**Kick-off: cover film laminator for glucose test strip sheets**

Makers of glucose test strips bond a clear cover film onto printed sheets before cutting them. Done by hand, this is slow and crooked. We want a one-operator machine that does it. We expect to build about ten a year, as middle-priced capital equipment.

**The work**
- Base sheet and film are each 320 mm wide and 360 mm deep. A bonded card is 0.5 mm thick and under 0.1 kg.
- The film's liner has a 29 mm tab along the front edge and peels at up to 0.1 N per mm of width. Used liners must be collected.
- The operator lays in one film and one base sheet, presses start, and later removes a stack of at least 30 cards.
- Machine time is 16 s a card at most.
- Film lies on the base within 0.3 mm. Offsets of ±4 mm both ways and ±2.5° can be entered at the operator panel.
- Bonding needs at least 0.05 MPa over the whole sheet. The hot surface runs at 50 °C, is adjustable to 100 °C, and holds within 2 °C.

**The site**
- Clean, dry room at 15 to 30 °C; static and dust spoil cards.
- 220 V single phase, 3.5 kVA; air at 4.9 to 6.9 bar.
- Space: 2.7 m long, 1.2 m deep, 1.7 m high. At most 700 kg, and it can be rolled into place on a smooth floor.
- Sheets are laid in standing, 800 to 1,050 mm above the floor.

**Safety**
- Emergency stop at the panel, live parts behind covers that need a tool, moving and hot parts out of reach.

**Making it**
We are a special-machine builder with the usual machine, sheet metal and welding shops. Outside firms can cast, mould, extrude, print, cut gears, forge and coat.

## Design

**Four stations in a row**

The liner decides the forces. At 0.1 N/mm over 320 mm it pulls 32 N, and the film must stay flat and in place while that happens. The card itself weighs next to nothing.

I put four stations side by side along one cabinet: film table, peel station, bonding table and output tray, with centres at x = 325, 825, 1295 and 1800 mm. A beam behind them carries the heads, so the front stays free for the operator. One head could serve all four, but it would need 1,475 mm of stroke. A 20 mm ball screw that long, about 1,557 mm of thread, is safe to roughly 1,090 rpm, and 500 mm/s at 20 mm lead needs 1,500. So I use two heads. The film head has 1,010 mm of stroke on 1,092 mm of thread, safe to about 2,200 rpm. A lighter suction head moves cards from the bonding table to the tray while the film head fetches the next film.

The film head has a 400 W servo: 1.27 N·m × 2π / 0.020 m × 0.9 = 359 N. The head is about 32 kg by estimate, so 5 m/s² takes 160 N. The suction head's 200 W servo gives 181 N for some 22 kg. A sensor stops both heads when their centres come within 420 mm. Buffers meet at 350 mm, before the heads would touch at 335.

**Placing the film**

Both sheets lie against three pins on a vacuum table faced with 2 mm silicone sponge, which stands the heat of the head that presses on it. The film table stands on a stage with ±5 mm in X and Y and ±3° of turn. Steppers with 1 mm lead screws and anti-backlash nuts move it. The turn runs through a 20-tooth pinion and a 160-tooth gear, which gives 0.26 N·m × 8 × 0.9 = 1.9 N·m. Both gears' teeth are thinned by 0.06 mm, so there is 0.12 mm of play at 80 mm radius. At the sheet's corner, 241 mm out, that is 0.36 mm, more than the whole tolerance. A tension spring therefore holds the teeth on one flank with at most 1.2 N·m. A shifted stage brings its pins under the head, so these pins are sprung and can sink 2.5 mm.

**Getting the liner off**

The film head holds the film on a bought microporous aluminium plate, 319 by 359 mm. Rows of drilled holes 20 mm apart would leave the peel line without hold between them. With pores, a strip 5 mm wide at 0.8 bar holds 319 × 5 × 0.08 = 128 N against the 32.

Five pneumatic clamps take the tab. Pulling them straight back under the film is the obvious motion, but the liner folds on itself, so the peel line moves half as far as the clamps: 360 mm of travel strips only 180. I tilt the slide 60° down instead. The clamps go 180 mm back and 312 mm down through the deck while the head rises 41 mm. They end about 406 mm from the film's far edge, and the liner is 375 mm long from the grip. It drops into a bin below. The bought slide gives 74 N. Each clamp pulls 42 N at 4.9 bar, half of it on the front pad, so five pads grip with 104 N. At a friction of 0.5 that holds 52 N.

**Heat and pressure**

A flat press at 0.05 MPa would need 320 × 360 × 0.05 = 5.8 kN, far too much for a head hung from a beam. So the head only tacks the film down, lifts the card and draws it over a heated roller. The roller is a stainless tube with 5 mm of silicone, 60 mm across. A 32 mm cylinder lifts it: 394 N at 4.9 bar less about 97 N of weight leaves 297 N, or 0.83 N/mm. The contact strip could be 16 mm wide before the pressure fell to 0.05 MPa, and I expect about half that.

The lift servo holds against this: 0.32 × 30/24 × 2π / 0.005 × 0.9 = 452 N. With the regulator at 6 bar the nip reaches 385 N, 181 mm in front of the lift screw. That is 70 N·m, or about 320 N on each of four guide blocks. The beam's blocks see about 360 N each. With the roller at the sheet's edge, 160 mm to one side, up to 380 N more acts across the rails. All this is small for size 15 guides, whose blocks are rated for several kN.

Each line of the sheet is in the nip for well under 0.1 s, while heat needs about a second to cross 0.5 mm of plastic. So a 400 W mat keeps the head's face, and with it the film, at 50 °C; it can be set to 100, but whether it gets there isn't shown yet. Its cut-out trips at 120 °C, as one at 70 would shut it off on the way. The porous plate and the epoxy that holds it stand 150 °C, and the vacuum hose from the lid is silicone, 8 mm outside and 4 inside, with support sleeves in its ends. The roller turns round a fixed 1 kW cartridge. One infrared sensor controls it, and a second trips a limiter at 120 °C.

**Structure and processes**

Ten a year rules out tooling except where shape demands it. The frame is 40 × 5 mm square steel tube, sawn, welded and painted. On it lies one 20 mm aluminium deck, routed in one piece so that the dowel holes for stage and beam posts come from one machine run. Panels, doors and the liner bin are 2 mm steel, laser cut and mostly bent. Head plates, brackets and blocks are milled 6061, bolted and mostly left bare. Their shapes are flat with plain holes, mostly cut from one or two sides.

The beam is the exception. It is 204 mm high and 1,900 mm long, with two rail seats 158 mm apart; from solid it would start as an 88 kg block. I have it extruded in 6063 and then mill its back, and from that face both rail seats and the screw bearings' floor in one set-up. The roller's sleeve needs a mould, which centres the core by its bearing seats so that the face runs true.

Guides, screws, motors, cylinders, bearings and controls are bought.

**Wiring and assembly**

Switchgear sits on a back plate in the left bay, air units in the third. A bundle climbs beside the left post to two energy chains behind the beam, one for each head.

The frame is welded and painted first, then takes the electrics, the deck and the stations. The beam is built on the bench with its drives and hangs on two dowels while it is screwed on. The heads bolt to their sliders as finished units and come off the same way. Chains, screen, guards and panels follow.

**Check against the brief**

- Sheet size: met, but only this one; pins, facings and cups are set to it.
- Liner removal and collection: met on paper with 31 mm to spare; to be tested.
- 16 s: travel and rolling take about 9 s, lifting, clamping and peeling about 5. That leaves 2 s for doors to lock and vacuum to build; to be tested.
- 30 cards: met. The cups stop 23 mm above the tray, room for 46.
- 0.3 mm: to be tested. No camera measures the film; the stage only applies entered offsets.
- Offsets: the stage meets them, with ±5 mm and ±3°. At the largest ones together, though, a corner of the film overhangs the head's face by about 12 mm and the outermost clamp catches only some 4 mm of the tab. A film edge shifted toward the bonding table's fixed pins also lands on top of them. Offsets that way are missed until those pins are drawn down by air once vacuum holds the base sheet; their cylinders, valve and hoses have to be worked out. In the tray the same edge reaches 189 mm from the middle, so the rods stand at 196 and leave 191 free. The suction head's feet begin 182.5 mm from the middle and would press on a film edge shifted by 4 mm, which reaches 184; they must be smaller or stand further out. Peeling and laying at the largest offsets are to be tested.
- 0.05 MPa: met by calculation on the head's face of 319 × 359 mm; evenness to be tested. The sheet's outer 0.5 mm lies beyond that face and is missed. Once the bonding table's pins can be drawn down, the face must grow to back it.
- Heat: 50 to 100 °C is met at the roller, whose 0.068 m² of face loses some 100 W at 100 °C against the cartridge's 1,000. The film side, which does the warming, can be set as high, but 100 °C counts as missed there: the mat's warm-up time has to be worked out, and whether 400 W hold 100 °C when each cycle brings a cold film. Holding 2 °C is to be tested.
- Supply: about 14 A, or 3.1 of 3.5 kVA, by estimate, with 6.7 A for heaters and roller motor and the rest for servos and 24 V; met. The 24 V supply is nearly full, at 9.2 of 10 A by estimate. Four stepper drivers at their full 2.2 A, with 30 W for PLC, screen, fan and ioniser, would already draw 10.05 A, so it must be a larger one unless the drivers are shown to take less.
- Air: met; the forces above hold at 4.9 bar.
- Space: met, 2.38 m with the screen, 1.01 m with the rear leads, 1.49 m high. The guard has to fit into the 0.19 m of depth and 0.21 m of height left.
- Mass: about 610 kg by estimate, without the guard; whether that stays within the 90 kg left has to be worked out. Four castors hang 8 mm clear until the feet are wound up. Evenly shared, 700 kg puts 1.7 kN on each, but a stiff frame can rest mainly on two, at about 3.4 kN. The castors' rating has to be checked against that, and rolling is to be tested.
- Laying height: met, 936 mm.
- Room up to 30 °C: a filter fan cools the switchgear; to be tested.
- Static and dust: an ionising bar at the peel station and a covered beam; to be tested. The film head's lift screw runs above the sheets' rear edge, so a tray under it catches grease and wear dust.
- Safety: emergency stop and screwed inner covers, met. Reach, missed: the peel station has a guard in front and a switched bay door, but an arm reaches over that guard to the clamps and the hot roller. Both tables and the tray are open in front, and one button starts the cycle. A hand can get under a head that can press down with about 630 N, 452 from the servo and the rest its weight, and for moments with some 1,500 N. Before delivery, front, ends and top need a clear guard with doors that stay locked while anything but the covered roller moves. The clamps pass 3 mm from the hot roller, so it must move toward the bonding table to make room for a cover that opens only for rolling. The film head runs at up to 100 °C, so it too must be screened from hands while a door is open.
- Cost: not costed; the sum has to be done before release, and the buyer asked what price counts as middle. The extrusion die and the sleeve mould weigh heavily on ten machines a year.

**Hands under the head, and a roller within reach**

The model that follows doesn't yet have the changes to guarding, roller, pins, head face and suction feet. The first two hold up its release for the operator's sake, the others because the brief asks for full offsets and for pressure over the whole sheet. The open sums on the mat and on cost hold it up too, as the brief asks for 100 °C and a middle price. The 24 V supply has to be sized with the door locks on it.

design.py (build123d, millimetres) builds the pieces and their assembly, and ends with product, the parts list, where each made piece names the folder of its shop programs. Its other words: bodies: what moves as one, the first standing still; joins: how the copies of a body hold; joints: a tree, each at 0 in the pose drawn; stops: copies that meet at the end of a range; couples: gears, screws, belts and cables; followers: pushed along until they touch; springs: their two ends; cables: drawn only; order: each copy with the way it comes from, and how far; show: about six seconds of the product at work; yearly: how many are made in a year; spec: the ratings, loads, sizes and flows of such a product; drives: what moves each axis; tools: tool points with their payload. Part 1 of 6:

FILE: design.py
"""Cover film laminator for glucose test strip sheets: two heads on one beam, over four stations on a cabinet."""

import math
from collections import defaultdict
from contextlib import contextmanager
from functools import cache

from build123d import *


# Cabinet; x runs from its left end, y from its front
LENGTH, DEPTH = 2200, 900
FRAME_Z, DECK_Z, DECK_T = 100, 800, 20
TUBE, TUBE_WALL, TUBE_R = 40, 5, 8
RIVET_NUT = (11, 12.5, 18, 10)  # M8 for a 5 mm wall: shank, head, length, thread at its far end
BAY_XS = (510, 1100, 1640)  # posts between the four bays
DECK_UNDER = DECK_Z - DECK_T
FRAME_MID = (FRAME_Z + DECK_UNDER) / 2
SILL_Z, LINTEL_Z = FRAME_Z + TUBE, DECK_UNDER - TUBE
END_XS, SIDE_YS = (TUBE / 2, LENGTH - TUBE / 2), (TUBE / 2, DEPTH - TUBE / 2)
CROSS_XS = (END_XS[0], *BAY_XS, END_XS[1])
LOW_RAIL_Z, TOP_RAIL_Z = SILL_Z - TUBE / 2, LINTEL_Z + TUBE / 2
DECK_SCREW_YS = (90, 450, 810)
SHEET, BEND_R = 2, 2
PAD = (220, 140, 16)  # foot pad
PAD_FOOT, PAD_CASTOR, FOOT_H = (-55, 20), (60, 20), 126
FLOOR_T, FLOOR_LAP = 3, 16
PARTITION_H, PARTITION_WAY, PARTITION_WAY_D = 627, (805, 690), 60
FLANGE = 21  # of doors and panels
PANEL_H, NARROW_PANEL_W, WIDE_PANEL_W = 595, 444, 494
NARROW_PANEL_X, WIDE_PANEL_XS = 265, (1370, 1910)
PANEL_PIN, PANEL_PIN_Y, PANEL_CATCH = 150, 13.5, 170
PULL, PULL_CUT, PULL_DEEP = (122, 50), (108, 36), 16
PULL_Z, NARROW_PULL, WIDE_PULL = 675, 105, 140
BAY_DOOR, END_DOOR = (545, 467), (406, 594)
DOOR_Z = SILL_Z + 3
BAY_PULL, END_PULL, END_PULL_Z = (602, 368), 48, 420
HINGE, HINGE_T, HINGE_HOLES = 60, 6, (21, 15)
BAY_HINGE_X, END_HINGE_Y = BAY_XS[1] - HINGE_HOLES[0], SIDE_YS[0] + HINGE_HOLES[0]
BAY_HINGE_ZS, END_HINGE_ZS = (205, 535), (190, 645)
CATCH_HOLES, BAY_CATCH_X, END_CATCH = (17, 27), 580, 45
BAY_WINDOW, BAY_WINDOW_Z, BAY_WINDOW_HOLES, DOOR_SWITCH_Z = (610, 130), 678, 38, 520
INNER_AT, INNER_GAP, INNER_ZS, INNER_SCREW_ZS, INNER_EARTH = 27, 2, (145, 738), (260, 620), (140, 200)  # screwed covers before the switchgear
INNER_NOTCHES, TAB, TAB_T = ((48, 4), (26, 27)), 30, 3
REAR_SCREW_XS = (120, 550, 980)
FAN_X, FAN_ZS, FAN_CUT, FAN_HOLES = 270, (260, 600), 116, 66
MAIN_SWITCH, MAINS_INLET, AIR_INLET = (420, 430), (120, 430), (1300, 430)
BACK_PLATE, BACK_PLATE_AT, SPACER_H, SPACER_STUD, SPACER_HOLES = (680, 550), (410, 450), 20, 8, (320, 255)
DIN_L, DIN_Y, DIN_ZS, DIN_H, DIN_HOLES = 440, 520, (260, 450, 640), 7.5, 205
DRIVE_YS, DRIVE_Z, DRIVE_HOLES, DRIVE_DEEP, EARTH_AT = (130, 190, 250), 590, 83, 140, (190, 260)
FRAME_EARTH, DECK_EARTH, PANEL_EARTH, ROLLER_EARTH, BEAM_EARTH, HEAD_EARTH = (790, 200), (380, 620), (300, 370), 33, 260, 578  # studs
AIR_UNIT, MANIFOLD = (700, 430), (400, 560)  # on the second partition
AIR_UNIT_HOLES, MANIFOLD_HOLES, VALVE_PITCH, VALVE_COUNT = (70, 30), 90, 19, 8

# Stations
STATION_Y = 380
STAGE_X, PEEL_X, TABLE_X, TRAY_X = 325, 825, 1295, 1800
TABLE, HEAD_PLATEN, TABLE_Z = (380, 400), (340, 380), 934
PLATEN_T, LID_T = 12, 12
CARD = (320, 360, 0.5)  # the buyer's sheet, to which pins, facings and cups are set; its liner has a tab of 29 in front
SPONGE_T, SPONGE_HOLE = 2, 2  # the tables' facing of silicone sponge, which evens out the head's pressure and stands its heat
FACING = (CARD[0] - 1, CARD[1] - 1, 3)  # the head's porous face holds the film out to its edge, and passes between the pins
SUCTION_PITCH, SUCTION_HOLES, SUCTION_D, FEED_D = 20, (15, 17), 0.8, 2.5  # in the tables, and behind the porous face
CHANNEL_W, CHANNEL_DEEP, CROSS_CHANNELS = 6, 7, (-120, 0, 120)
SEAL, SEAL_R, SEAL_D, SEAL_GROOVE = (298, 338), 12, 3, (4, 2.3)  # O-ring, squeezed 23%
LID_SCREW_XS, LID_SCREW_YS, LID_SCREW_IN = (-54, 54), (-180, -60, 60, 180), 9
SHEET_PIN_D, SHEET_PIN_SEAT, SHEET_PIN_PROUD, SHEET_PIN_X = 4, 8, 2, 100  # the sheet is laid against three
PLUNGER_STROKE = 2.5  # the stage shifts its pins under the head, which presses them in
BONDED_SEAL, BONDED_SEAL_BORE = (5.7, 10, 1), (11, 6.5)
LID_Z = TABLE_Z - PLATEN_T - LID_T
LINER_WINDOW, LINER_WINDOW_AT = (432, 405), (780, 357.5)
BIN, BIN_AT, BIN_H = (410, 560), (845, 400), 220
BIN_GUIDE, BIN_GUIDE_Y, BIN_PLAY = (400, 20, 12), 290, 3
HOSE_WAY, KEY_WAY = 40, 11
BUNDLE_WAY, BUNDLE_WAY_D = (98, 745), 60
DECK_WAYS = ((1151, 78), (1026, 105), (1150, 700))  # a spare one, and those for the leads of peel station and roller

# Alignment stage
UPRIGHT, STAGE_T, STAGE_DOWEL, STAGE_DOWEL_X = (320, 12, 32), 8, (6, 50), 100
STAGE_BASE, STAGE_X_PLATE, STAGE_Y_PLATE = (320, 412), (290, 320), (280, 300)
MINI_RAIL, MINI_H, MINI_PITCH, MINI_HOLES = 60, 16, 40, (10, 12.5)
MINI_BODY = (26.7, 32)  # a size 15 block's steel body, between its plastic end caps
X_GUIDES, Y_GUIDES = (105, 130), (115, 80)
BASE_Z = DECK_Z + UPRIGHT[2]
X_PLATE_Z = BASE_Z + STAGE_T + MINI_H
Y_PLATE_Z = X_PLATE_Z + STAGE_T + MINI_H
RING_Z = Y_PLATE_Z + STAGE_T
STAGE_SHIFT, STAGE_TURN = 5, 3
STEPPER, STEPPER_L, STEPPER_HOLES, STEPPER_PILOT, ENCODER_L = 42.3, 34, 15.5, 22, 12  # NEMA 17
STEPPER_BRACKET, STEPPER_RISE, STEPPER_BRACKET_HOLES = (80, 44), 3, 32
STAGE_NUT_AT, STAGE_NUT_HOLES, STAGE_NOTCH, NUT_BRACKET = 45, 8, (40, 70), (30, 10, 13)
STOP_PIN, STOP_PIN_D = (60, -60), 8
RING_BORE, RING_D, RING_H, RING_HOLES = 55, 120, 15, (32.5, 52.5)  # crossed roller bearing
RING_PILOT, RING_RELIEF = 2, (86, 1)  # the outer ring lies in a recess, and the inner one runs clear
MODULE, GEAR_TEETH, PINION_TEETH, GEAR_W, BACKLASH = 1, 160, 20, 6, 0.06
GEAR_BOSS, GEAR_SPIGOT, GEAR_LID_HOLES = 76, 3, 69
GEAR_CENTRES = MODULE * (GEAR_TEETH + PINION_TEETH) / 2
TURN_PIN, TURN_PIN_R, TURN_PIN_HOLE = (6, 28), 67, 13  # stops the gear at 3 degrees either way
# A spring pulls the table one way with 0.8 to 1.2 Nm, so that the teeth always bear on the same flank
SPRING_WIRE, SPRING_D, SPRING_COILS, SPRING_FREE, SPRING_L, SPRING_ARM = 0.8, 7, 36, 40, 62, 90
ANCHOR_D, ANCHOR_L, ANCHOR_STUD, ANCHOR_EYE = 5, 14, 6, 10
FLAT_SENSOR, FLAT_SENSOR_HOLES, SENSOR_GAP = (23, 8, 10), (10, 18), 1.5
HOME_GAP = 0.5  # the stage's targets cover only part of a sensor's face
PINION_HUB, PINION_HUB_L, PINION_BORE, PINION_SCREW_Z = 16, 12, 5, 6
START_BOX, START_BOX_AT = (90, 80, 48), (430, 70)

# Bonding table and tray
LEG_D, LEG_FOOT, LEG_FOOT_T, LEGS = 30, 70, 10, (165, 160)
LEG_SPIGOT, LEG_SEAT, LEG_THREAD, SHIM = 20, 3, 22, (20.2, 28, 1)  # the shims are peeled to level the table to the head
LEG_H, APRON_H = LID_Z - SHEET - SHIM[2] - DECK_Z, 37
TRAY_RAIL, TRAY_RAIL_X, TRAY_RAIL_YS = (640, 40, 10), 1850, (125, 595)
TRAY_BASE, TRAY_BASE_X, TRAY_BASE_WINDOW, TRAY_BASE_HOLES = (440, 510, 12), 1755, (240, 300), 190
TRAY_STOP_W, TRAY_STOP_X, END_BAR, END_BAR_X = 70, 2040, 20, 2182
TRAY, TRAY_LEGS, TRAY_SLOT, TRAY_SLOT_PITCH = (338, 410, 12), (150, 180), (310, 26), 60
TRAY_NOTCH, TRAY_WEB = (60, 50), 15  # for the fingers, under the stack's front edge
SPACER_D, SPACER_L = 20, 18
TRAY_Z = DECK_Z + TRAY_RAIL[2] + TRAY_BASE[2] + SPACER_L
ROD_D, ROD_H, ROD_TIP, RODS = 10, 112, 2, (100, 196)  # clear of a film edge at the largest offsets, 189 from the middle
ACRYLIC, ACRYLIC_R = 5, 10
TRAY_GUIDE, TRAY_GUIDE_AT, TRAY_GUIDE_HOLES = (110, 124), (370, 896), 35

# Peel station
# The clamps run down and back through the deck while the head rises: they end 406 from the far edge of a liner 375 long, at a peel angle of 54 degrees
PEEL_WALL, PEEL_WALL_AT = (20, 540, 140), (545, 150)
PEEL_RANGE, PEEL_SLOPE, PEEL_TOP = (-40, 360), 60, (175, 925)
PEEL_BAR, PEEL_BAR_SCREWS = (470, 70, 15), ((40, 100), 18)
# Electric slide, size 25, measured from its upper end
SLIDE_L, SLIDE_W, SLIDE_H, SLIDE_BODY, SLIDE_CAP, SLIDE_FOOT = 680, 58, 48, 38, 10, 3.5
SLIDE_TABLE, SLIDE_TABLE_HOLES, SLIDE_HOLES = (102, 50), (22.5, 19), ((25, 170, 315, 460), 24)
SLIDE_HOME = SLIDE_CAP + SLIDE_TABLE[0] / 2 - PEEL_RANGE[0]
PEEL_CARRIAGE, PEEL_CARRIAGE_T = ((2, -64), (50, -64), (136, -28), (136, 28), (66, 28), (2, -24)), 12
CLAMP_BAR, CLAMP_Y, CLAMP_Z = (350, 30, 25), 157, 895
CLAMP_PITCH, CLAMP_COUNT, CLAMP_STROKE = 72, 5, 7
JAW_W, JAW_YS, JAW_T, JAW_SLOPE, ANVIL_T, JAW_PIN = 48, (-28, 28), 12, 8, 6, 19
JAW_PAD, JAW_NOSE = (14, 1.5), 5  # the nose dives under the platen; a second pad at the heel keeps the load on the rod's axis
GUARD_XS, GUARD_Y, GUARD_H, GUARD_LEGS = (537, 1074), 13, 156, (106, 247)
GUARD_BLOCK, GUARD_BLOCK_HOLES = (30, 15, 40), (7, 28)
WALL_GUARD, WALL_GUARD_AT, WALL_GUARD_TOP = (400, 153), (370, 803), 90
SWITCH_STAND, SWITCH_STAND_XS, SWITCH_STAND_Y = (44, 15, 85), (650, 1000), 65
EJECTOR_BOX, EJECTOR_BOX_AT = (158, 178, 90), (688, 690)
IONISER_Y, IONISER_L, IONISER_HOLES = 578, 300, 143

# Heated roller
ROLLER_X, ROLLER_Z, ROLLER_D, ROLLER_L, ROLLER_LIFT = 1026, 921, 60, 360, 20
ROLLER_TUBE, ROLLER_WALL, ROLLER_BORE, ROLLER_SEAT = 50, 6, 40, 22
JOURNAL, JOURNAL_PLUG, JOURNAL_RIM, JOURNAL_COLLAR, JOURNAL_SEAT = 25, 20, 4, (29, 6), 12
JOURNAL_BORE, JOURNAL_STUB, PRESS = 18, (15, 22), 0.04
ROLLER_BEARING = (25, 42, 9)  # 6905
ROLLER_BLOCK, ROLLER_BLOCK_BORE, ROLLER_BLOCK_CHAMFER = (52, 14, 24), 36, 6
CRADLE_YS, CRADLE_T, CRADLE_Z = (165, 630), 12, 871
CRADLE_W, CRADLE_H, CRADLE_FLANGE = 60, 48, 5  # a channel, open downward over the ram
HOOD_X, HOOD_YS, HOOD_ZS, HOOD_ROOF, HOOD_SLOT, HOOD_BLOCK_YS = 1062, (150, 618), (802, 965), 65, (420, 46), (330, 560)  # the roller rises through its slot, 4 under the head
RAM_Y, ROLLER_SENSOR_YS = 408, (450, 485)  # the ram stands toward the motor, so that the nip is even
ROLLER_MOUNT_T, ROLLER_SHAFT_YS, ROLLER_SHAFT_L = 10, (240, 520), 130
SHAFT_D, BUSH_D, BUSH_L, BUSH_FLANGE, BUSH_HOLES = 12, 21, 57, 6, 16

# Beam
BEAM_XS, BEAM_Z, BEAM_H = (150, 2050), 1132, 204
COVER_Y, COVER_LEG, BEAM_END_T = 620, 14, 12
SLIDER_Y, SLIDER, SLIDER_BLOCKS = 636, (180, 12, 260), 55
LIP_Y, RAIL_Y, WALL_Y, BACK_Y = 651, 676, 723, 735
BEAM_WALL, LEDGE, LEDGE_T, RAIL_OFF, SCREW_OFF = 5, 65, 10, 79, 31
RAIL_W, RAIL_SHOULDER = 15, 2  # each rail lies against a milled shoulder
BEAM_X = sum(BEAM_XS) / 2
BEAM_RAIL, BEAM_RAIL_X = 1700, 1065
RAIL_PITCH, RAIL_H, RAIL_SEAT, BLOCK_HOLES = 60, 28, 9.7, 13  # size 15 profile rail
SLIDER_PAD, PAD_HOLES = 24, 70
BUFFER_POST, BUFFER = 65, (25, 20)  # the sliders' buffers meet 15 before the heads would
PAD_OFF = (SLIDER[2] - SLIDER_PAD) / 2
POST_XS, POST, POST_FOOT = (190, 825, 1915), (50, 100, 320), (110, 160, 20)
POST_FOOT_HOLES, POST_DOWELS, POST_HOLES, POST_BEAM_ZS = (40, 62), (40, 20), 30, (1050, 1112)
DOWEL, POST_TOP_DOWELS, BEAM_DOWEL_Z = (8, 30), 14, 1081
POST_Y, POST_Z = BACK_Y + POST[1] / 2, DECK_Z + POST_FOOT[2]
CHAIN_Y, CHAIN_TRAY, CHAIN_TRAY_X = 810, (1830, 70, 30), 1065
CHAIN_BRACKET, CHAIN_BRACKET_X, CHAIN_END, CHAIN_END_XS = (50, 228, 10), -35, (40, 56, 40), (760, 1480)
CHAIN_END_HOLES, CHAIN_LANE = 12, 15  # from the chain's middle to its two rows of cables
CHAIN_PITCH, CHAIN_BAND, CHAIN_BAR, CHAIN_BEND_XS = 30, 4, (12, 3), (345, 1870)
JUNCTION, JUNCTION_AT, JUNCTION_HOLES, JUNCTION_PITCH = (130, 34, 20), (1060, 1212), 57, 16
REAR_GUARD, REAR_GUARD_X, REAR_GUARD_Y, REAR_GUARD_FLAP = (1780, 578), 1020, 877, 140
FLAP_BLOCK, FLAP_BLOCK_PITCH, FLAP_BLOCK_HOLES = (40, 20, 20), 520, 13
GUARD_POST, GUARD_POST_H, GUARD_POST_XS, GUARD_FOOT = 20, 545, (452, 1135, 1815), (70, 20)

# Ball screw drives, measured along the screw from its fixed shoulder
SCREW_D, SCREW_SEAT, SCREW_SEAT_L, SCREW_END = 20, 15, 32, 12
SCREW_BEARING = (15, 32, 9)  # 7002 and 6002
AXIS_H, NUT_H = 36, 39  # from the axis to the fixed base and to the moving plate
BLOCK_W, BLOCK_TOP, BLOCK_BORE, BLOCK_BOLTS = 60, 24, 26, 24
FIXED_T, END_T, END_WALL = 22, 14, 5
CAP, CAP_T, CAP_HOLES, BUMPER_T = 44, 6, 16, 10
CAP_SPIGOT, CAP_GAP = 2, 0.5  # the spigot nips the outer rings, and the cap stays clear of the block
NUT_D, NUT_FLANGE, NUT_FLANGE_T, NUT_L, NUT_PCD = 39, 62, 10, 51, 50
TRAVEL_END, LIFT_END = 20, 36  # the screws' driven ends
SCREW_KEY, MOTOR_KEY, KEY_L, KEY_BACK = (4, 2.5), (3, 1.8), 16, 10  # DIN 6885: width, and depth in the shaft
HOUSING, HOUSING_TOP, HOUSING_HOLES = (52, 40), 29, (18, 12)
MOUNT_AT, MOUNT_T, MOUNT_BORE, MOUNT_HOLES = -88, 14, 36, 14
COUPLING_D, COUPLING_L, COUPLING_AT = 32, 36, -72
NUT_HOME = CAP_T + BUMPER_T + NUT_FLANGE_T + HOUSING[1] / 2  # the housing's middle, with the nut on its bumper
SCREW_SPARE = CAP_T + 2 * BUMPER_T + NUT_L + END_WALL  # thread beyond the stroke
FILM_RANGE, SUCTION_RANGE, LIFT_RANGE, LIMIT_OFF = (-520, 490), (-525, 20), (-40, 40), 8
TRAVEL_LEAD, LIFT_LEAD = 20, 5
FILM_THREAD, SUCTION_THREAD, LIFT_THREAD = [b - a + SCREW_SPARE for a, b in (FILM_RANGE, SUCTION_RANGE, LIFT_RANGE)]
# Motors: flange square, length, flange thickness, pilot, holes from the axis, screw, shaft, shaft length
FILM_MOTOR, SUCTION_MOTOR = (60, 115, 8, 50, 24.75, 5, 14, 30), (60, 90, 8, 50, 24.75, 5, 14, 30)
LIFT_MOTOR, ROLLER_MOTOR = (40, 135, 5, 30, 16.25, 4, 8, 25), (90, 165, 10, 40, 36.8, 6, 15, 32)
# Compact cylinders: bore, stroke, body square, length, holes from the axis, their thread, rod, rod proud, rod's thread
CLAMP_CYLINDER, SUCTION_CYLINDER = (12, 10, 27.5, 45, 8, 4, 6, 4.5, 3), (20, 100, 35.5, 137, 11, 5, 10, 6, 6)
ROLLER_CYLINDER = (32, ROLLER_LIFT, 47, 64, 16.25, 6, 12, 7, 8)

# Film head
HEAD_W, CARRIAGE_T = 276, 15
CARRIAGE_Y, CARRIAGE_Z = SLIDER_Y - SLIDER_PAD - CARRIAGE_T, BEAM_Z - SLIDER[2] / 2
FILM_CARRIAGE_H, LIFT_SHOULDER_Z = 298, 1278
RISER_W, RISER_X, RISER_Z, TOP_Z, TOP_PLATE = 20, 118, 1037, 1354, (256, 77, 16)
LIFT_Y = CARRIAGE_Y - AXIS_H - NUT_H  # back of the lift plate
LIFT_RAIL, LIFT_RAIL_Z, LIFT_BLOCK_ZS = 280, 1180, (1115, 1225)
LIFT_PLATE_T, LIFT_PLATE_H = 15, 242
DRIP_TRAY, DRIP_TRAY_Z = (190, 71, 16), 1084  # under the lift screw, between the lift's rails
MOTOR_POCKET, MOTOR_SUNK = (48, 44), 11  # so that the shaft reaches through its pulley
HEAD_PLATEN_Z = 971
FACE_Z = HEAD_PLATEN_Z - FACING[2]
MAT, MAT_Y, MAT_LEAD_Y, MAT_WAY, PLATEN_EARTH = (260, 190, 1.5), 360, 435, 20, (160, 500)  # warms the film and its adhesive to 50 C, or up to 100
HEAD_FLOOR_T, HEAD_FRONT_Y, HANGERS = 10, 215, (100, 480)
HEAD_FLOOR_Z = HEAD_PLATEN_Z + PLATEN_T + LID_T + SPACER_L
HEAD_Z = HEAD_FLOOR_Z + HEAD_FLOOR_T
WEB_T, ARM_HS, RIB, RIB_KNEE, RIB_X = 12, (72, 50), (87, 180), (50, 52), 45
CROSS_PLATE_H, CROSS_PLATE_HOLES, FILM_CROSS_Y, CROSS_SWITCH = 105, 80, 318, (20, 60)
BELT_PITCH, BELT_TEETH, BELT_Z, PULLEY_TEETH = 3, 85, 1339, (30, 24)  # HTD 3M
PULLEY_HUB_L, PULLEY_RIM, PULLEY_FACE = 7.5, 1.5, 10
BELT_TAKE_UP, BELT_COVER, BELT_COVER_POST, BELT_COVER_HOLES = 2, (214, 38), 30, (35, -9)
PULLEY_RS = [teeth * BELT_PITCH / math.tau for teeth in PULLEY_TEETH]
BELT_RUNS = BELT_TEETH * BELT_PITCH - math.pi * sum(PULLEY_RS)
BELT_CENTRES = (BELT_RUNS + math.sqrt(BELT_RUNS**2 - 8 * (PULLEY_RS[0] - PULLEY_RS[1]) ** 2)) / 4
EJECTOR, EJECTOR_HOLES, FILM_EJECTOR_XS, FILM_EJECTOR_Y, AIR_UNION = (40, 44, 96), 14, (-96, -50), 542, (20, 532)
EJECTOR_PORTS = (9, 20)
SWITCH, SWITCH_HOLES, RISER_SWITCH_Z = (44, 40, 26), 15, 1312
MICROMETERS, PULL_SCREW_X = (105, 238), 80  # with the two levelling sets at the rear they set the platen: each pushes, and the screw beside it pulls

# Suction head
SHELF_Z, SHELF_T, SHELF_Y, SIDE_H = 1071, 15, 256, 194
SIDE_ARM_H, SIDE_STEP, SIDE_SLOPE = 60, 245, (75, 60)
SIDE_WINDOWS = ((102, 24, 84), (161, 20, 70), (207, 44, 66))  # from the carriage, width, height
SIDE_SILL, ROOF, SHELF_EJECTOR_Y, VALVE_BLOCK_Y = 66, (127, 10), 530, 578
SUCTION_STROKE, SHAFTS, SUCTION_SHAFT_L = SUCTION_CYLINDER[1], (80, 80), 190
CUP_W, CUP_PLATE_YS, CUP_PLATE_Z, CUP_T = 330, (196, 560), 988, 12
CUP_FRAME_L, CUP_SPACERS = 304, (145, 115)
CUP_FRAME_Z = CUP_PLATE_Z + CUP_T + SPACER_L
CUP_PITCH, CUP_YS, CUP_MANIFOLD_Y, CUP_MANIFOLD_HOLES = 58, (218, 540), 247, 132
CUP_EAR, CUP_FOOT, CUP_FOOT_Y = 30, (15, 12), 190  # two feet land on the table beside the sheet, and take the cylinder's thrust off the cups
LIFT_STOP_AT, LIFT_STOP_H, GAP_SENSOR_Y = (100, 325), 104, 556
JOINT_L = SHELF_Z + SHELF_T - SUCTION_CYLINDER[7] - CUP_FRAME_Z - CUP_T

# Screen
SCREEN_BOX, SCREEN_AT = (300, 210, 105), (-21, 630, 1141)
POLE_D, POLE_WALL, POLE_L, POLE_AT = 32, 3, 300, (40, 690)
SOCKET_D, SOCKET_H, SOCKET_FLANGE, SOCKET_T, SOCKET_HOLES, SOCKET_SCREW_Z = 48, 62, 76, 10, 22, 40
POLE_PIN, POLE_PIN_Z = (6, 45), 25  # against turning
CLINCH_HOLE, SCREEN_LID_SCREWS = 5.4, (120, 12)  # above and below, where a key reaches them
SCREEN, SCREEN_CUT, SCREEN_HOLES, SCREEN_OFF = (170, 130), (146, 106), (79, 59), (32, 14)
SCREEN_GLAND = (100, 1200)
SCREEN_PLUG, SCREEN_PLUG_D = (715, 1165), 20
BUTTON_X, STOP_Z, TWIN_Z, BUTTON_HOLE = -124, 1103, 1192, 22.3  # 22 mm panel buttons

PITCH = {3: 0.5, 4: 0.7, 5: 0.8, 6: 1, 8: 1.25, 10: 1.5, 12: 1.75, 16: 2}
CLEARANCE = {3: 3.4, 4: 4.5, 5: 5.5, 6: 6.6, 8: 9, 10: 11}
COUNTERBORE = {3: 6.5, 4: 7.5, 5: 9.5, 6: 11, 8: 15, 10: 18}
G18, G18_PITCH = 9.728, 0.907  # pipe thread G1/8
LEAD_IN, PIN_GRIP, LUG_T = 0.5, 0.02, 1.4
CAP_HEAD, BUTTON_HEAD, COUNTERSUNK, SET = "ISO4762", "ISO7380", "ISO10642", "ISO4026"

# ---------------------------------------------------------------- places

WAYS = {"+X": (0, 90, 0), "-X": (0, -90, 0), "+Y": (-90, 0, 0), "-Y": (90, 0, 0), "+Z": (0, 0, 0), "-Z": (180, 0, 0)}
UP, DOWN = (Align.CENTER, Align.CENTER, Align.MIN), (Align.CENTER, Align.CENTER, Align.MAX)


def on(way, level, points):
    """Places on a face that looks this way; points give the other two coordinates, in the order x, y, z."""
    k = "XYZ".index(way[1])
    return [Location((*p[:k], level, *p[k:]), WAYS[way]) for p in points]


def both(off, mid=0):
    return (mid - off, mid + off)


def grid(us, vs):
    return [(u, v) for u in us for v in vs]


def pair(off, y=0):
    return grid(both(off), [y])


def corners(off, mid=(0, 0)):
    return grid(both(off[0], mid[0]), both(off[1], mid[1]))


def row(pitch, count, mid=0):
    return [mid + pitch * (k - (count - 1) / 2) for k in range(count)]


def circle(radius, count, start=0):
    return [(radius * math.cos(a), radius * math.sin(a)) for a in (math.radians(start + 360 * k / count) for k in range(count))]


def within(frames, places):
    return [f * p for f in frames for p in places]


def frame(origin, x, z):
    return Plane(origin, x_dir=x, z_dir=z).location


def standing(way, level, points):
    """Places on an upright face that looks this way, with their y up."""
    k = "XYZ".index(way[1])
    out = (X, Y)[k] * (1 if way[0] == "+" else -1)
    return [frame((*p[:k], level, *p[k:]), Z.cross(out), out) for p in points]


def rail_holes(length):
    return row(RAIL_PITCH, (length - 12) // RAIL_PITCH + 1)


def key_seat(key, shaft, z):
    """The floor of a keyway on a shaft's -x side, opposite its flat."""
    return Location((key[1] - shaft / 2, 0, z), WAYS["-X"])


def lid_holes(size):
    return grid(both(size[0] / 2 - LID_SCREW_IN), LID_SCREW_YS) + grid(LID_SCREW_XS, both(size[1] / 2 - LID_SCREW_IN))


X, Y, Z = Vector(1, 0, 0), Vector(0, 1, 0), Vector(0, 0, 1)
STAGE, BOND_TABLE, TRAY_AT = [Pos(x, STATION_Y, 0) for x in (STAGE_X, TABLE_X, TRAY_X)]
HEADS = FILM, SUCTION = [Pos(PEEL_X, 0, 0), Pos(TRAY_X, 0, 0)]
# Screw drives: z runs along the screw, y toward the moving plate
DRIVES = FILM_DRIVE, SUCTION_DRIVE, LIFT_DRIVE = [
    frame((PEEL_X + FILM_RANGE[1] + NUT_HOME, WALL_Y - AXIS_H, BEAM_Z - SCREW_OFF), -Z, -X),
    frame((TRAY_X + SUCTION_RANGE[1] + NUT_HOME, WALL_Y - AXIS_H, BEAM_Z + SCREW_OFF), -Z, -X),
    frame((PEEL_X, CARRIAGE_Y - AXIS_H, LIFT_SHOULDER_Z), X, -Z),
]
NUTS = [d * Pos(0, 0, NUT_HOME + r[1]) for d, r in zip(DRIVES, (FILM_RANGE, SUCTION_RANGE, LIFT_RANGE))]
FAR_ENDS = [d * Pos(0, 0, t) for d, t in zip(DRIVES, (FILM_THREAD, SUCTION_THREAD, LIFT_THREAD))]
# Limits and home see the edge of the ball nut's steel flange, 1.5 from their faces; a limit trips 8 past the station and 12 before the bumper
FLANGE_XS = (HOUSING[1] / 2, HOUSING[1] / 2 + NUT_FLANGE_T)
SENSOR_XS = [
    (low - LIMIT_OFF + FLANGE_XS[0], home + FLANGE_XS[0], high + LIMIT_OFF + FLANGE_XS[1])
    for low, home, high in ((STAGE_X, STAGE_X + 40, TABLE_X), (TABLE_X, TRAY_X - 40, TRAY_X))
]
MOUNTS = within(DRIVES[:2], [Pos(0, 0, MOUNT_AT)])
LIFT_MOTOR_AT = Location((PEEL_X + BELT_CENTRES, CARRIAGE_Y - AXIS_H, TOP_Z + TOP_PLATE[2] - MOTOR_SUNK), WAYS["-Z"])
PULLEY_MID = PULLEY_HUB_L + PULLEY_RIM + PULLEY_FACE / 2
PULLEYS = [Pos(PEEL_X, CARRIAGE_Y - AXIS_H, BELT_Z - PULLEY_MID), Location((PEEL_X + BELT_CENTRES, CARRIAGE_Y - AXIS_H, BELT_Z + PULLEY_MID), WAYS["-Z"])]
STAGE_DRIVES = [
    STAGE * frame((-STAGE_BASE[0] / 2 - STAGE_T, 0, BASE_Z + STAGE_T / 2 + STEPPER_RISE), Y, X),
    STAGE * frame((0, -STAGE_X_PLATE[1] / 2 - STAGE_T, X_PLATE_Z + STAGE_T / 2 + STEPPER_RISE), -X, Y),
]
NUT_BRACKET_TOP = MINI_H + STAGE_T / 2 - STEPPER_RISE
TURN_MOTOR = STAGE * Pos(0, GEAR_CENTRES, Y_PLATE_Z)
MESH = Rot(0, 0, 180 / PINION_TEETH)
STAGE_GUIDES = within([STAGE], on("+Z", BASE_Z + STAGE_T, corners(X_GUIDES)) + within(on("+Z", X_PLATE_Z + STAGE_T, corners(Y_GUIDES)), [Rot(0, 0, 90)]))
Y_PLATE_TOP, ANCHOR_Y = RING_Z + RING_PILOT, ANCHOR_D + SPRING_L
SPRING_AT = STAGE * Location((-SPRING_ARM, ANCHOR_D / 2, Y_PLATE_TOP + ANCHOR_EYE), WAYS["+Y"])
# Home sensors look along their -x: at the edge of a guide block's steel body, or at a steel post under the table
HOMES = [g * Location((-MINI_BODY[0] / 2, -MINI_BODY[1] / 2 - HOME_GAP, 0), (0, 0, -90)) for g in STAGE_GUIDES[3:6:2]] + [STAGE * Pos(SPRING_ARM + ANCHOR_D / 2 + HOME_GAP, -ANCHOR_D / 2, Y_PLATE_TOP)]
PLATENS = [STAGE * Location((0, 0, TABLE_Z), WAYS["-Z"]), BOND_TABLE * Location((0, 0, TABLE_Z), WAYS["-Z"]), Pos(PEEL_X, STATION_Y, HEAD_PLATEN_Z)]
LIDS = within(PLATENS, [Pos(0, 0, PLATEN_T)])
PEEL_FACE = PEEL_WALL_AT[0] + PEEL_WALL[0]
DOWNHILL = Y.rotate(Axis.X, -PEEL_SLOPE)
PEEL = frame((PEEL_FACE, *PEEL_TOP), DOWNHILL, X)
SLIDE = PEEL * Pos(0, 0, PEEL_BAR[2])
SLIDE_TOP = SLIDE * Pos(SLIDE_HOME, 0, SLIDE_H)
SLIDE_SCREWS = grid(SLIDE_HOLES[0], both(SLIDE_HOLES[1]))
CLAMPS = on("+Z", CLAMP_Z, grid(row(CLAMP_PITCH, CLAMP_COUNT, PEEL_X), [CLAMP_Y]))
JAWS = within(CLAMPS, [Pos(0, 0, CLAMP_CYLINDER[3] + CLAMP_CYLINDER[7] + CLAMP_CYLINDER[1])])
ROLLER_ENDS = on("-Y", STATION_Y - ROLLER_L / 2, [(ROLLER_X, ROLLER_Z)]) + [frame((ROLLER_X, STATION_Y + ROLLER_L / 2, ROLLER_Z), -X, Y)]
ROLLER_SEATS = within(ROLLER_ENDS, [Pos(0, 0, JOURNAL_RIM + JOURNAL_COLLAR[1])])
ROLLER_MOTOR_AT = on("-Y", CRADLE_YS[1] + ROLLER_MOUNT_T, [(ROLLER_X, ROLLER_Z)])[0]
ROLLER_RISE = ROLLER_Z - CRADLE_Z - CRADLE_T
HINGES = [[frame((BAY_HINGE_X, 0, z), -X, -Y) for z in BAY_HINGE_ZS]] + [[frame((0, y, z), x, -X) for z in END_HINGE_ZS] for y, x in ((END_HINGE_Y, Y), (DEPTH - END_HINGE_Y, -Y))]
END_DOOR_YS = (END_HINGE_Y + 1 + END_DOOR[0] / 2, DEPTH - END_HINGE_Y - 1 - END_DOOR[0] / 2)
PANEL_XS = (NARROW_PANEL_X, *WIDE_PANEL_XS)
PARTITION_XS = (BAY_XS[0] + TUBE / 2, BAY_XS[1] - TUBE / 2 - SHEET)
PLATE_X = PARTITION_XS[0] - SPACER_H - SHEET  # face of the back plate
AIR_X = PARTITION_XS[1] + SHEET
BOX_BOTTOM = SCREEN_AT[2] - SCREEN_BOX[1] / 2 + SHEET
POLE_PIN_ZS = (POLE_PIN_Z, BOX_BOTTOM + POLE_PIN_Z - DECK_Z)
SCREEN_MID = Location((SCREEN_AT[0] + SCREEN_OFF[0], SCREEN_AT[1], SCREEN_AT[2] + SCREEN_OFF[1]), WAYS["-Y"])
BUTTONS = on("-Y", SCREEN_AT[1] - 1, [(BUTTON_X, STOP_Z)]) + on("-Y", SCREEN_AT[1], [(BUTTON_X, TWIN_Z)]) + on("+Z", DECK_Z + START_BOX[2], [START_BOX_AT]) + on("+Y", DEPTH + SHEET, [MAIN_SWITCH])
BRACKET_Z = BEAM_Z + SLIDER[2] / 2
TRAY_TOP = POST_Z + POST[2] + SHEET  # floor of the chain tray
CHAIN_LOW, CHAIN_HIGH = TRAY_TOP + CHAIN_END[2] / 2, BRACKET_Z + CHAIN_BRACKET[2] + CHAIN_END[2] / 2
CHAIN_R = (CHAIN_HIGH - CHAIN_LOW) / 2
FILM_END_X, SUCTION_END_X = PEEL_X + CHAIN_BRACKET_X, TRAY_X + CHAIN_BRACKET_X
# The lower and the upper run of each chain, from the middle of its bend
CHAIN_RUNS = [[abs(end - bend) - CHAIN_R - CHAIN_END[0] / 2 for end in ends] for bend, *ends in zip(CHAIN_BEND_XS, CHAIN_END_XS, (FILM_END_X, SUCTION_END_X))]
INNER_WS = (DEPTH - 2 * TUBE - 2 * INNER_GAP, BAY_XS[0] - 1.5 * TUBE - 2 * INNER_GAP)
INNERS = standing("-X", INNER_AT + SHEET, [(DEPTH / 2, sum(INNER_ZS) / 2)]) + standing("-Y", INNER_AT + SHEET, [(NARROW_PANEL_X, sum(INNER_ZS) / 2)])
ROOF_TOP = SHELF_Z + SIDE_H + ROOF[1]
SIDE_X = HEAD_W / 2 - WEB_T / 2
LIFT_FRONT = LIFT_Y - LIFT_PLATE_T
NUT_HOLES = circle(NUT_PCD / 2, 2, 60) + circle(NUT_PCD / 2, 2, 120)
SUCTION_XS, SUCTION_YS = [row(SUCTION_PITCH, count) for count in SUCTION_HOLES]
CHANNELS = [((x, SUCTION_YS[0]), (x, SUCTION_YS[-1])) for x in SUCTION_XS] + [((SUCTION_XS[0], y), (SUCTION_XS[-1], y)) for y in CROSS_CHANNELS]
RING_SCREWS = [circle(radius, 8, 22.5) for radius in RING_HOLES]
SHEET_PINS = [(-(CARD[0] + SHEET_PIN_D) / 2, 0), *pair(SHEET_PIN_X, (CARD[1] + SHEET_PIN_D) / 2)]
BOX_WAY = (EJECTOR_BOX_AT[0], EJECTOR_BOX_AT[1] + EJECTOR_BOX[2] / 2)
LINED_WAYS = [(STAGE_X, STATION_Y), (TABLE_X, STATION_Y), START_BOX_AT, BOX_WAY, *DECK_WAYS[1:]]
HEATER_HOLES = pair(17, -19)
CUPS = [(x, CUP_YS[0]) for x in row(CUP_PITCH, 5)] + [(x, CUP_YS[1]) for x in both(2 * CUP_PITCH)]


# ---------------------------------------------------------------- features, used inside BuildPart


def block(xs, ys, zs, mode=Mode.ADD):
    with Locations((xs[0], ys[0], zs[0])):
        Box(xs[1] - xs[0], ys[1] - ys[0], zs[1] - zs[0], align=Align.MIN, mode=mode)


def boss(d, places, height):
    with Locations(*places):
        Cylinder(d / 2, height, align=UP)


def drill(d, places, depth):
    with Locations(*places):
        Cylinder(d / 2, depth, align=DOWN, mode=Mode.SUBTRACT)


def seat(d, places, depth):
    """Reamed or bored H7, with a lead-in."""
    drill(d, places, depth)
    with Locations(*places):
        Cone(d / 2, d / 2 + LEAD_IN, LEAD_IN, align=DOWN, mode=Mode.SUBTRACT)


def blind_seat(d, places, depth):
    """The reamer stops short of the drill's point."""
    core = d - 0.2
    seat(d, places, depth)
    drill(core, places, depth + 0.5)
    with Locations(*within(places, [Pos(0, 0, -depth - 0.5)])):
        Cone(0, core / 2, 0.3 * core, align=DOWN, mode=Mode.SUBTRACT)


def window(size, radius, places, depth):
    with BuildSketch(*[Plane(p) for p in places]) as outline:
        RectangleRounded(*size, radius)
    extrude(outline.sketch, amount=-depth, mode=Mode.SUBTRACT)


def blind_thread(m, places, depth):
    drill(m, places, depth)
    drill(round(m - PITCH[m], 1), places, depth + 2 * PITCH[m])


def seen(name, piece, below=0):
    """The places of all copies of that name, in the piece's own coordinates."""
    back = AT[piece][0].inverse()
    return [back * p * Pos(0, 0, -below) for p in AT[name]]


def screw_holes(piece, *screws):
    """Clearance holes for these screws, counterbored or countersunk where their heads lie low."""
    for name in screws:
        kind, m, _, grip, sunk = SCREWS[name]
        drill(CLEARANCE[m], seen(name, piece), grip)
        if sunk:
            drill(COUNTERBORE[m], seen(name, piece, -sunk), sunk)
        if kind == COUNTERSUNK:
            with Locations(*seen(name, piece)):
                Cone(m / 2, 1.12 * m, 0.62 * m, align=DOWN, mode=Mode.SUBTRACT)


def tapped(piece, *screws, wall=None):
    """Threads for these screws: through a wall of that thickness, or blind."""
    for name in screws:
        _, m, length, grip, _ = SCREWS[name]
        if wall:
            drill(m, seen(name, piece, grip), wall)
        else:
            blind_thread(m, seen(name, piece, grip), length - grip + 2 * PITCH[m])


def rivet_nut_holes(piece):
    shank, head = RIVET_NUT[:2]
    drill(shank, seen("Rivet nut", piece), TUBE_WALL)
    with Locations(*seen("Rivet nut", piece)):
        Cone(shank / 2, head / 2, (head - shank) / 2, align=DOWN, mode=Mode.SUBTRACT)


def frame_tube(plane, length):
    with BuildSketch(plane) as section:
        RectangleRounded(TUBE, TUBE, TUBE_R)
        RectangleRounded(TUBE - 2 * TUBE_WALL, TUBE - 2 * TUBE_WALL, TUBE_R - TUBE_WALL, mode=Mode.SUBTRACT)
    extrude(section.sketch, amount=length / 2, both=True)


def plate(size, thickness, radius=2):
    with BuildSketch() as outline:
        RectangleRounded(size[0], size[1], radius)
    extrude(outline.sketch, amount=thickness)


def folded(size, legs, t=SHEET, r=BEND_R):
    """A sheet on z = 0 with legs bent up; legs gives their outside heights at -x, +x, -y and +y, 0 for none."""
    bend, half = r + t, (size[0] / 2, size[1] / 2)
    flat = [(-half[k] + bend * bool(legs[2 * k]), half[k] - bend * bool(legs[2 * k + 1])) for k in (0, 1)]
    block(*flat, (0, t))
    for k, side, leg in ((0, -1, legs[0]), (0, 1, legs[1]), (1, -1, legs[2]), (1, 1, legs[3])):
        if not leg:
            continue
        low, high = flat[1 - k]
        low, high = low + 0.5 * bool(legs[2 - 2 * k]), high - 0.5 * bool(legs[3 - 2 * k])  # corner relief
        out, along = (X, Y)[k] * side, (Y, X)[k]
        with BuildSketch(Plane(out * (half[k] - bend) + along * (low + high) / 2 + Z * bend, x_dir=out, z_dir=out.cross(Z))) as section:
            Circle(bend)
            Circle(r, mode=Mode.SUBTRACT)
            Rectangle(bend, bend, align=(Align.MIN, Align.MAX), mode=Mode.INTERSECT)
            with Locations((r, 0)):
                Rectangle(t, leg - bend, align=Align.MIN)
        extrude(section.sketch, amount=(high - low) / 2, both=True)


def upright(points, thickness, radius=0):
    """A plate that stands across x, from an outline in y and z; radius rounds its fifth corner, an inside one."""
    with BuildSketch(Plane.YZ) as outline:
        Polygon(*points, align=None)
        if radius:
            fillet(outline.vertices().sort_by_distance((*points[4], 0))[0], radius)
    extrude(outline.sketch, amount=thickness / 2, both=True)


def turned(points):
    """A body of revolution about z, from (diameter, z)."""
    with BuildSketch(Plane.XZ) as profile:
        Polygon(*[(d / 2, z) for d, z in points], align=None)
    revolve(profile.sketch, Axis.Z)


def cut_teeth(count, z, width):
    """Involute teeth of 20 degrees, the first on +x."""
    pitch = MODULE * count / 2
    base, root, tip = pitch * math.cos(math.radians(20)), pitch - 1.25 * MODULE, pitch + MODULE
    involute = lambda r: math.tan(math.acos(base / r)) - math.acos(base / r) if r > base else 0
    half = lambda r: (math.pi * MODULE / 2 - BACKLASH) / (2 * pitch) + involute(pitch) - involute(r)
    at = lambda r, k, side: (r * math.cos(2 * math.pi * k / count + side * half(r)), r * math.sin(2 * math.pi * k / count + side * half(r)))
    foot = max(base, root)
    with BuildSketch(Plane.XY.offset(z)) as gaps:
        with BuildLine():
            ThreePointArc(at(tip + 0.1, 0, 1), at(pitch, 0, 1), at(foot, 0, 1))
            Polyline(*[at(r, k, side) for r, k, side in ([(foot, 0, 1), (root, 0, 1), (root, 1, -1), (foot, 1, -1)] if base > root else [(root, 0, 1), (root, 1, -1)])])
            ThreePointArc(at(foot, 1, -1), at(pitch, 1, -1), at(tip + 0.1, 1, -1))
            Line(at(tip + 0.1, 1, -1), at(tip + 0.1, 0, 1))
        make_face()
    gap = extrude(gaps.sketch, amount=width, dir=Z, mode=Mode.PRIVATE)
    with PolarLocations(0, count):
        add(gap, mode=Mode.SUBTRACT)


# ---------------------------------------------------------------- cabinet


@cache
def make_corner_post():
    with BuildPart() as post:
        frame_tube(Plane.XY, DECK_UNDER - FRAME_Z)
        tapped("Corner post", "Post hinge screw", wall=TUBE_WALL)
    return post.part


@cache
def make_bay_post():
    with BuildPart() as post:
        frame_tube(Plane.XY, LINTEL_Z - SILL_Z)
    return post.part


@cache
def make_window_post():
    with BuildPart() as post:
        frame_tube(Plane.XY, LINTEL_Z - SILL_Z)
        tapped("Window post", "Window screw", "Door switch screw", wall=TUBE_WALL)
    return post.part


@cache
def make_hinge_post():
    with BuildPart() as post:
        frame_tube(Plane.XY, LINTEL_Z - SILL_Z)
        tapped("Hinge post", "Post hinge screw", "Window screw", wall=TUBE_WALL)
    return post.part


@cache
def make_front_lintel():
    with BuildPart() as rail:
        frame_tube(Plane.YZ, LENGTH - 2 * TUBE)
        tapped("Front lintel", "Catch screw", wall=TUBE_WALL)
    return rail.part


@cache
def make_front_sill():
    with BuildPart() as rail:
        frame_tube(Plane.YZ, LENGTH - 2 * TUBE)
        tapped("Front sill", "Catch screw", "Panel pin", wall=TUBE_WALL)
    return rail.part


@cache
def make_rear_rail():
    with BuildPart() as rail:
        frame_tube(Plane.YZ, LENGTH - 2 * TUBE)
        tapped("Rear rail", "Rear panel screw", wall=TUBE_WALL)
    return rail.part


@cache
def make_cross_rail():
    with BuildPart() as rail:
        frame_tube(Plane.XZ, DEPTH - 2 * TUBE)
    return rail.part


@cache
def make_deck_rail():
    with BuildPart() as rail:
        frame_tube(Plane.XZ, DEPTH - 2 * TUBE)
        rivet_nut_holes("Deck rail")
    return rail.part


@cache
def make_end_lintel():
    with BuildPart() as rail:
        frame_tube(Plane.XZ, DEPTH - 2 * TUBE)
        rivet_nut_holes("End lintel")
        tapped("End lintel", "Catch screw", wall=TUBE_WALL)
    return rail.part


@cache
def make_foot_pad():
    with BuildPart() as pad:
        plate(PAD, PAD[2], 12)
        drill(16, on("+Z", PAD[2], [PAD_FOOT]), PAD[2])  # M16
        drill(12, on("+Z", PAD[2], [PAD_CASTOR]), PAD[2])  # M12
    return pad.part


@cache
def make_floor():
    with BuildPart() as floor:
        plate((LENGTH - 2 * TUBE + 2 * FLOOR_LAP, DEPTH - 2 * TUBE - 4), FLOOR_T)
    return floor.part


@cache
def make_bin_guide():
    """The mitred end leads the bin in."""
    length, wide, high = BIN_GUIDE
    with BuildPart() as guide:
        with BuildSketch():
            Polygon((-length / 2, -wide / 2), (length / 2 - wide, -wide / 2), (length / 2, wide / 2), (-length / 2, wide / 2), align=None)
        extrude(amount=high / 2, both=True)
    return guide.part


@cache
def make_cover_tab():
    with BuildPart() as tab:
        Box(TAB, TAB, TAB_T, align=UP)
        tapped("Cover tab", "Inner cover screw", wall=TAB_T)
    return tab.part


@cache
def make_partition():
    with BuildPart() as wall:
        plate((PARTITION_H, DEPTH - 2 * TUBE - 4), SHEET)
        here = AT["Partition"][0].inverse()
        drill(PARTITION_WAY_D, within([here], on("+X", PARTITION_XS[0] + SHEET, [PARTITION_WAY])), SHEET)
        drill(CLEARANCE[5], seen("Plate spacer", "Partition"), SHEET)
        screw_holes("Partition", "Earth screw")
        drill(CLEARANCE[5], within([AT["Partition"][1].inverse()], AT["Air unit screw"] + AT["Manifold screw"]), 60)  # the second partition's, cut in both
    return wall.part


@cache
def make_deck():
    with BuildPart() as deck:
        with BuildSketch():
            RectangleRounded(LENGTH, DEPTH, TUBE_R, align=Align.MIN)
        extrude(amount=-DECK_T)
        window(LINER_WINDOW, 12, on("+Z", 0, [LINER_WINDOW_AT]), DECK_T)
        drill(BUNDLE_WAY_D, on("+Z", 0, [BUNDLE_WAY]), DECK_T)
        drill(HOSE_WAY, on("+Z", 0, [DECK_WAYS[0], *LINED_WAYS]), DECK_T)
        seat(BUSH_D, on("+Z", 0, grid([ROLLER_X], ROLLER_SHAFT_YS)), DECK_T)
        for name, d in (("Post dowel", DOWEL[0]), ("Stage dowel", STAGE_DOWEL[0])):
            seat(d - PIN_GRIP, on("+Z", 0, [(p.position.X, p.position.Y) for p in AT[name]]), DECK_T)
        seat(LEG_SPIGOT, seen("Table leg", "Deck"), LEG_SEAT)
        drill(KEY_WAY, on("+Z", 0, [(p.position.X, p.position.Y) for p in AT["Roller block screw"]]), DECK_T)  # for a driver from below
        screw_holes("Deck", "Deck screw", "Peel wall screw", "Table leg screw", "Roller cylinder screw", "Start box screw", "Box ejector screw", "Stand screw")
        tapped("Deck", "Post foot screw", "Stage screw", "Guard block screw", "Socket screw", "Tray rail screw", "End bar screw", "Guard foot screw", "Earth stud", "Ioniser screw", "Roller bush screw", wall=DECK_T)
    return deck.part


def door(piece, size):
    with BuildPart() as panel:
        folded(size, [FLANGE] * 4)
        window(PULL_CUT, 2, seen("Pull", piece), SHEET)
        screw_holes(piece, "Door hinge screw")
        drill(COUNTERBORE[4], seen("Panel pin", piece, -SHEET), SHEET)
    return panel.part


@cache
def make_narrow_panel():
    return door("Narrow panel", (NARROW_PANEL_W, PANEL_H))


@cache
def make_wide_panel():
    return door("Wide panel", (WIDE_PANEL_W, PANEL_H))


@cache
def make_bay_door():
    return door("Bay door", BAY_DOOR)


@cache
def make_front_end_door():
    return door("Front end door", END_DOOR)


@cache
def make_rear_end_door():
    return door("Rear end door", END_DOOR)


@cache
def make_end_panel():
    with BuildPart() as panel:
        plate((DECK_UNDER - FRAME_Z, DEPTH - 2 * TUBE_R), SHEET)
        screw_holes("End panel", "End panel screw")
    return panel.part


def rear_panel(piece):
    with BuildPart() as panel:
        plate((LENGTH / 2 - 2, DECK_UNDER - FRAME_Z), SHEET)
        screw_holes(piece, "Rear panel screw", "Fan screw", "Earth screw")
        window((FAN_CUT, FAN_CUT), 4, seen("Filter fan", piece) + seen("Outlet filter", piece), SHEET)
        drill(BUTTON_HOLE, seen("Main switch", piece), SHEET)
        drill(20.3, seen("Gland", piece), SHEET)
    return panel.part


@cache
def make_left_rear_panel():
    return rear_panel("Left rear panel")


@cache
def make_right_rear_panel():
    return rear_panel("Right rear panel")


@cache
def make_back_plate():
    with BuildPart() as back:
        plate(BACK_PLATE, SHEET, 5)
        screw_holes("Back plate", "Back plate screw", "Earth screw", "Mounting rail screw", "Servo drive screw")
    return back.part

@cache
def make_bay_window():
    with BuildPart() as pane:
        plate(BAY_WINDOW, ACRYLIC, 4)
        screw_holes("Bay window", "Window screw")
    return pane.part


def inner_cover(piece, wide, catches):
    """The doors open by hand; the live parts behind them are reached only with a key."""
    high = INNER_ZS[1] - INNER_ZS[0]
    with BuildPart() as cover:
        plate((wide, high), SHEET)
        for x in both(catches):
            for across, deep in INNER_NOTCHES:
                block(both(across / 2, x), (high / 2 - deep, high / 2), (0, SHEET), Mode.SUBTRACT)
        screw_holes(piece, "Inner cover screw", "Earth screw")
    return cover.part


@cache
def make_end_inner_cover():
    return inner_cover("End inner cover", INNER_WS[0], END_CATCH)


@cache
def make_front_inner_cover():
    return inner_cover("Front inner cover", INNER_WS[1], PANEL_CATCH)


@cache
def make_liner_bin():
    with BuildPart() as box:
        folded(BIN, [BIN_H] * 4)
        window((100, 30), 14, on("-Y", -BIN[1] / 2, [(0, BIN_H - 40)]) + on("+Y", BIN[1] / 2, [(0, BIN_H - 40)]), SHEET)  # hand holes
    return box.part


# ---------------------------------------------------------------- beam and screw drives


@cache
def make_post_foot():
    with BuildPart() as foot:
        plate(POST_FOOT, POST_FOOT[2], 5)
        screw_holes("Post foot", "Post foot screw", "Post screw")
        seat(DOWEL[0], on("+Z", POST_FOOT[2], corners(POST_DOWELS)[::3]), POST_FOOT[2])
        seat(DOWEL[0] - PIN_GRIP, on("+Z", POST_FOOT[2], pair(POST_TOP_DOWELS)), POST_FOOT[2])
    return foot.part


@cache
def make_beam_post():
    with BuildPart() as post:
        Box(*POST, align=UP)
        screw_holes("Beam post", "Beam screw")
        tapped("Beam post", "Post screw", "Chain tray screw")
        blind_seat(DOWEL[0], on("-Z", 0, pair(POST_TOP_DOWELS)) + on("-Y", -POST[1] / 2, [(0, BEAM_DOWEL_Z - POST_Z)]), 20)
    return post.part


def beam_section(stock=0):
    """Outline and voids, in y from its back and z from its middle; stock: what the extrusion has to spare on its back, the rail seats and the floor."""
    lip, rail, wall, top = LIP_Y - BACK_Y, RAIL_Y - BACK_Y, WALL_Y - BACK_Y, BEAM_H / 2
    shoulder, step = RAIL_OFF + RAIL_W / 2 - stock, rail - RAIL_SHOULDER
    half = [(stock, top), (lip, top), (lip, top - BEAM_WALL), (step, top - BEAM_WALL), (step, shoulder), (rail - stock, shoulder), (rail - stock, LEDGE), (wall, LEDGE)]
    half += [(wall, LEDGE - 2), (wall - stock, LEDGE - 2)] if stock else []
    void = [(rail + LEDGE_T, LEDGE + BEAM_WALL), (wall, LEDGE + BEAM_WALL), (wall, top - BEAM_WALL), (rail + LEDGE_T, top - BEAM_WALL)]
    return half + [(y, -z) for y, z in half[::-1]], [void, [(y, -z) for y, z in void[::-1]]]


@cache
def make_beam():
    outline, voids = beam_section()
    wall = BACK_Y - WALL_Y
    with BuildPart() as beam:
        with BuildSketch(Plane.YZ):
            Polygon(*outline, align=None)
            for void in voids:
                Polygon(*void, align=None, mode=Mode.SUBTRACT)
        extrude(amount=(BEAM_XS[1] - BEAM_XS[0]) / 2, both=True)
        tapped("Beam", "Beam rail screw", wall=LEDGE_T)
        tapped("Beam", "Block bolt", "Beam screw", "Beam junction screw", wall=wall)
        tapped("Beam", "Beam end screw", "Earth stud")
        screw_holes("Beam", "Mount screw")
        drill(12, seen("Axis sensor", "Beam"), wall)  # M12 x 1
        seat(DOWEL[0] - PIN_GRIP, seen("Beam dowel", "Beam", -wall), wall)
        plugs = [m * Location((0, -AXIS_H - wall, 13 - motor[1]), WAYS["-Y"]) for m, motor in zip(MOUNTS, (FILM_MOTOR, SUCTION_MOTOR))]
        drill(22, within([AT["Beam"][0].inverse()], plugs), wall)  # the motors' plugs
    return beam.part


@cache
def make_beam_end():
    with BuildPart() as end:
        block((0, BEAM_END_T), (COVER_Y + SHEET - BACK_Y, 0), both(BEAM_H / 2 - SHEET - BEND_R))
        screw_holes("Beam end", "Beam end screw")
        tapped("Beam end", "Cover screw")
    return end.part


@cache
def make_beam_cover():
    with BuildPart() as cover:
        folded((BEAM_XS[1] - BEAM_XS[0] + 2 * BEAM_END_T + 12, BEAM_H), (0, 0, COVER_LEG, COVER_LEG))
        screw_holes("Beam cover", "Cover screw")
    return cover.part


@cache
def make_slider():
    with BuildPart() as slider:
        Box(*SLIDER, align=(Align.CENTER, Align.MIN, Align.CENTER))
        screw_holes("Slider", "Slider block screw", "Slider nut screw", "Carriage screw")
        blind_thread(6, seen("Buffer post", "Slider"), 14)
    return slider.part


@cache
def make_slider_pad():
    with BuildPart() as pad:
        Box(SLIDER[0], SLIDER_PAD, SLIDER_PAD)
        screw_holes("Slider pad", "Carriage screw")
        tapped("Slider pad", "Chain bracket screw")
    return pad.part


@cache
def make_fixed_block():
    face = CAP_SPIGOT - CAP_GAP
    with BuildPart() as body:
        block(both(BLOCK_W / 2), (-AXIS_H, BLOCK_TOP), (-FIXED_T, face))
        seat(SCREW_BEARING[1], [Pos(0, 0, face)], 2 * SCREW_BEARING[2] + face)
        drill(BLOCK_BORE, [Pos()], FIXED_T)
        screw_holes("Fixed block", "Block bolt")
        tapped("Fixed block", "Cap screw")
    return body.part


@cache
def make_bearing_cap():
    with BuildPart() as cap:
        with BuildSketch(Plane.XY.offset(CAP_SPIGOT)):
            RectangleRounded(CAP, CAP, 3)
        extrude(amount=CAP_T - CAP_SPIGOT)
        boss(SCREW_BEARING[1] - 0.1, [Pos()], CAP_SPIGOT)
        drill(BLOCK_BORE, [Pos(0, 0, CAP_T)], CAP_T)
        screw_holes("Bearing cap", "Cap screw")
    return cap.part


@cache
def make_end_block():
    with BuildPart() as body:
        block(both(BLOCK_W / 2), (-AXIS_H, BLOCK_TOP), (-END_WALL, END_T - END_WALL))
        seat(SCREW_BEARING[1], [Pos(0, 0, END_T - END_WALL)], END_T - END_WALL + 1)  # deeper than its bearing, which floats
        drill(BLOCK_BORE, [Pos()], END_WALL)
        screw_holes("End block", "Block bolt")
    return body.part


@cache
def make_nut_housing():
    with BuildPart() as housing:
        block(both(HOUSING[0] / 2), (-HOUSING_TOP, NUT_H), both(HOUSING[1] / 2))
        seat(NUT_D, on("-Z", -HOUSING[1] / 2, [(0, 0)]), HOUSING[1])
        tapped("Nut housing", "Nut screw", "Slider nut screw")
    return housing.part
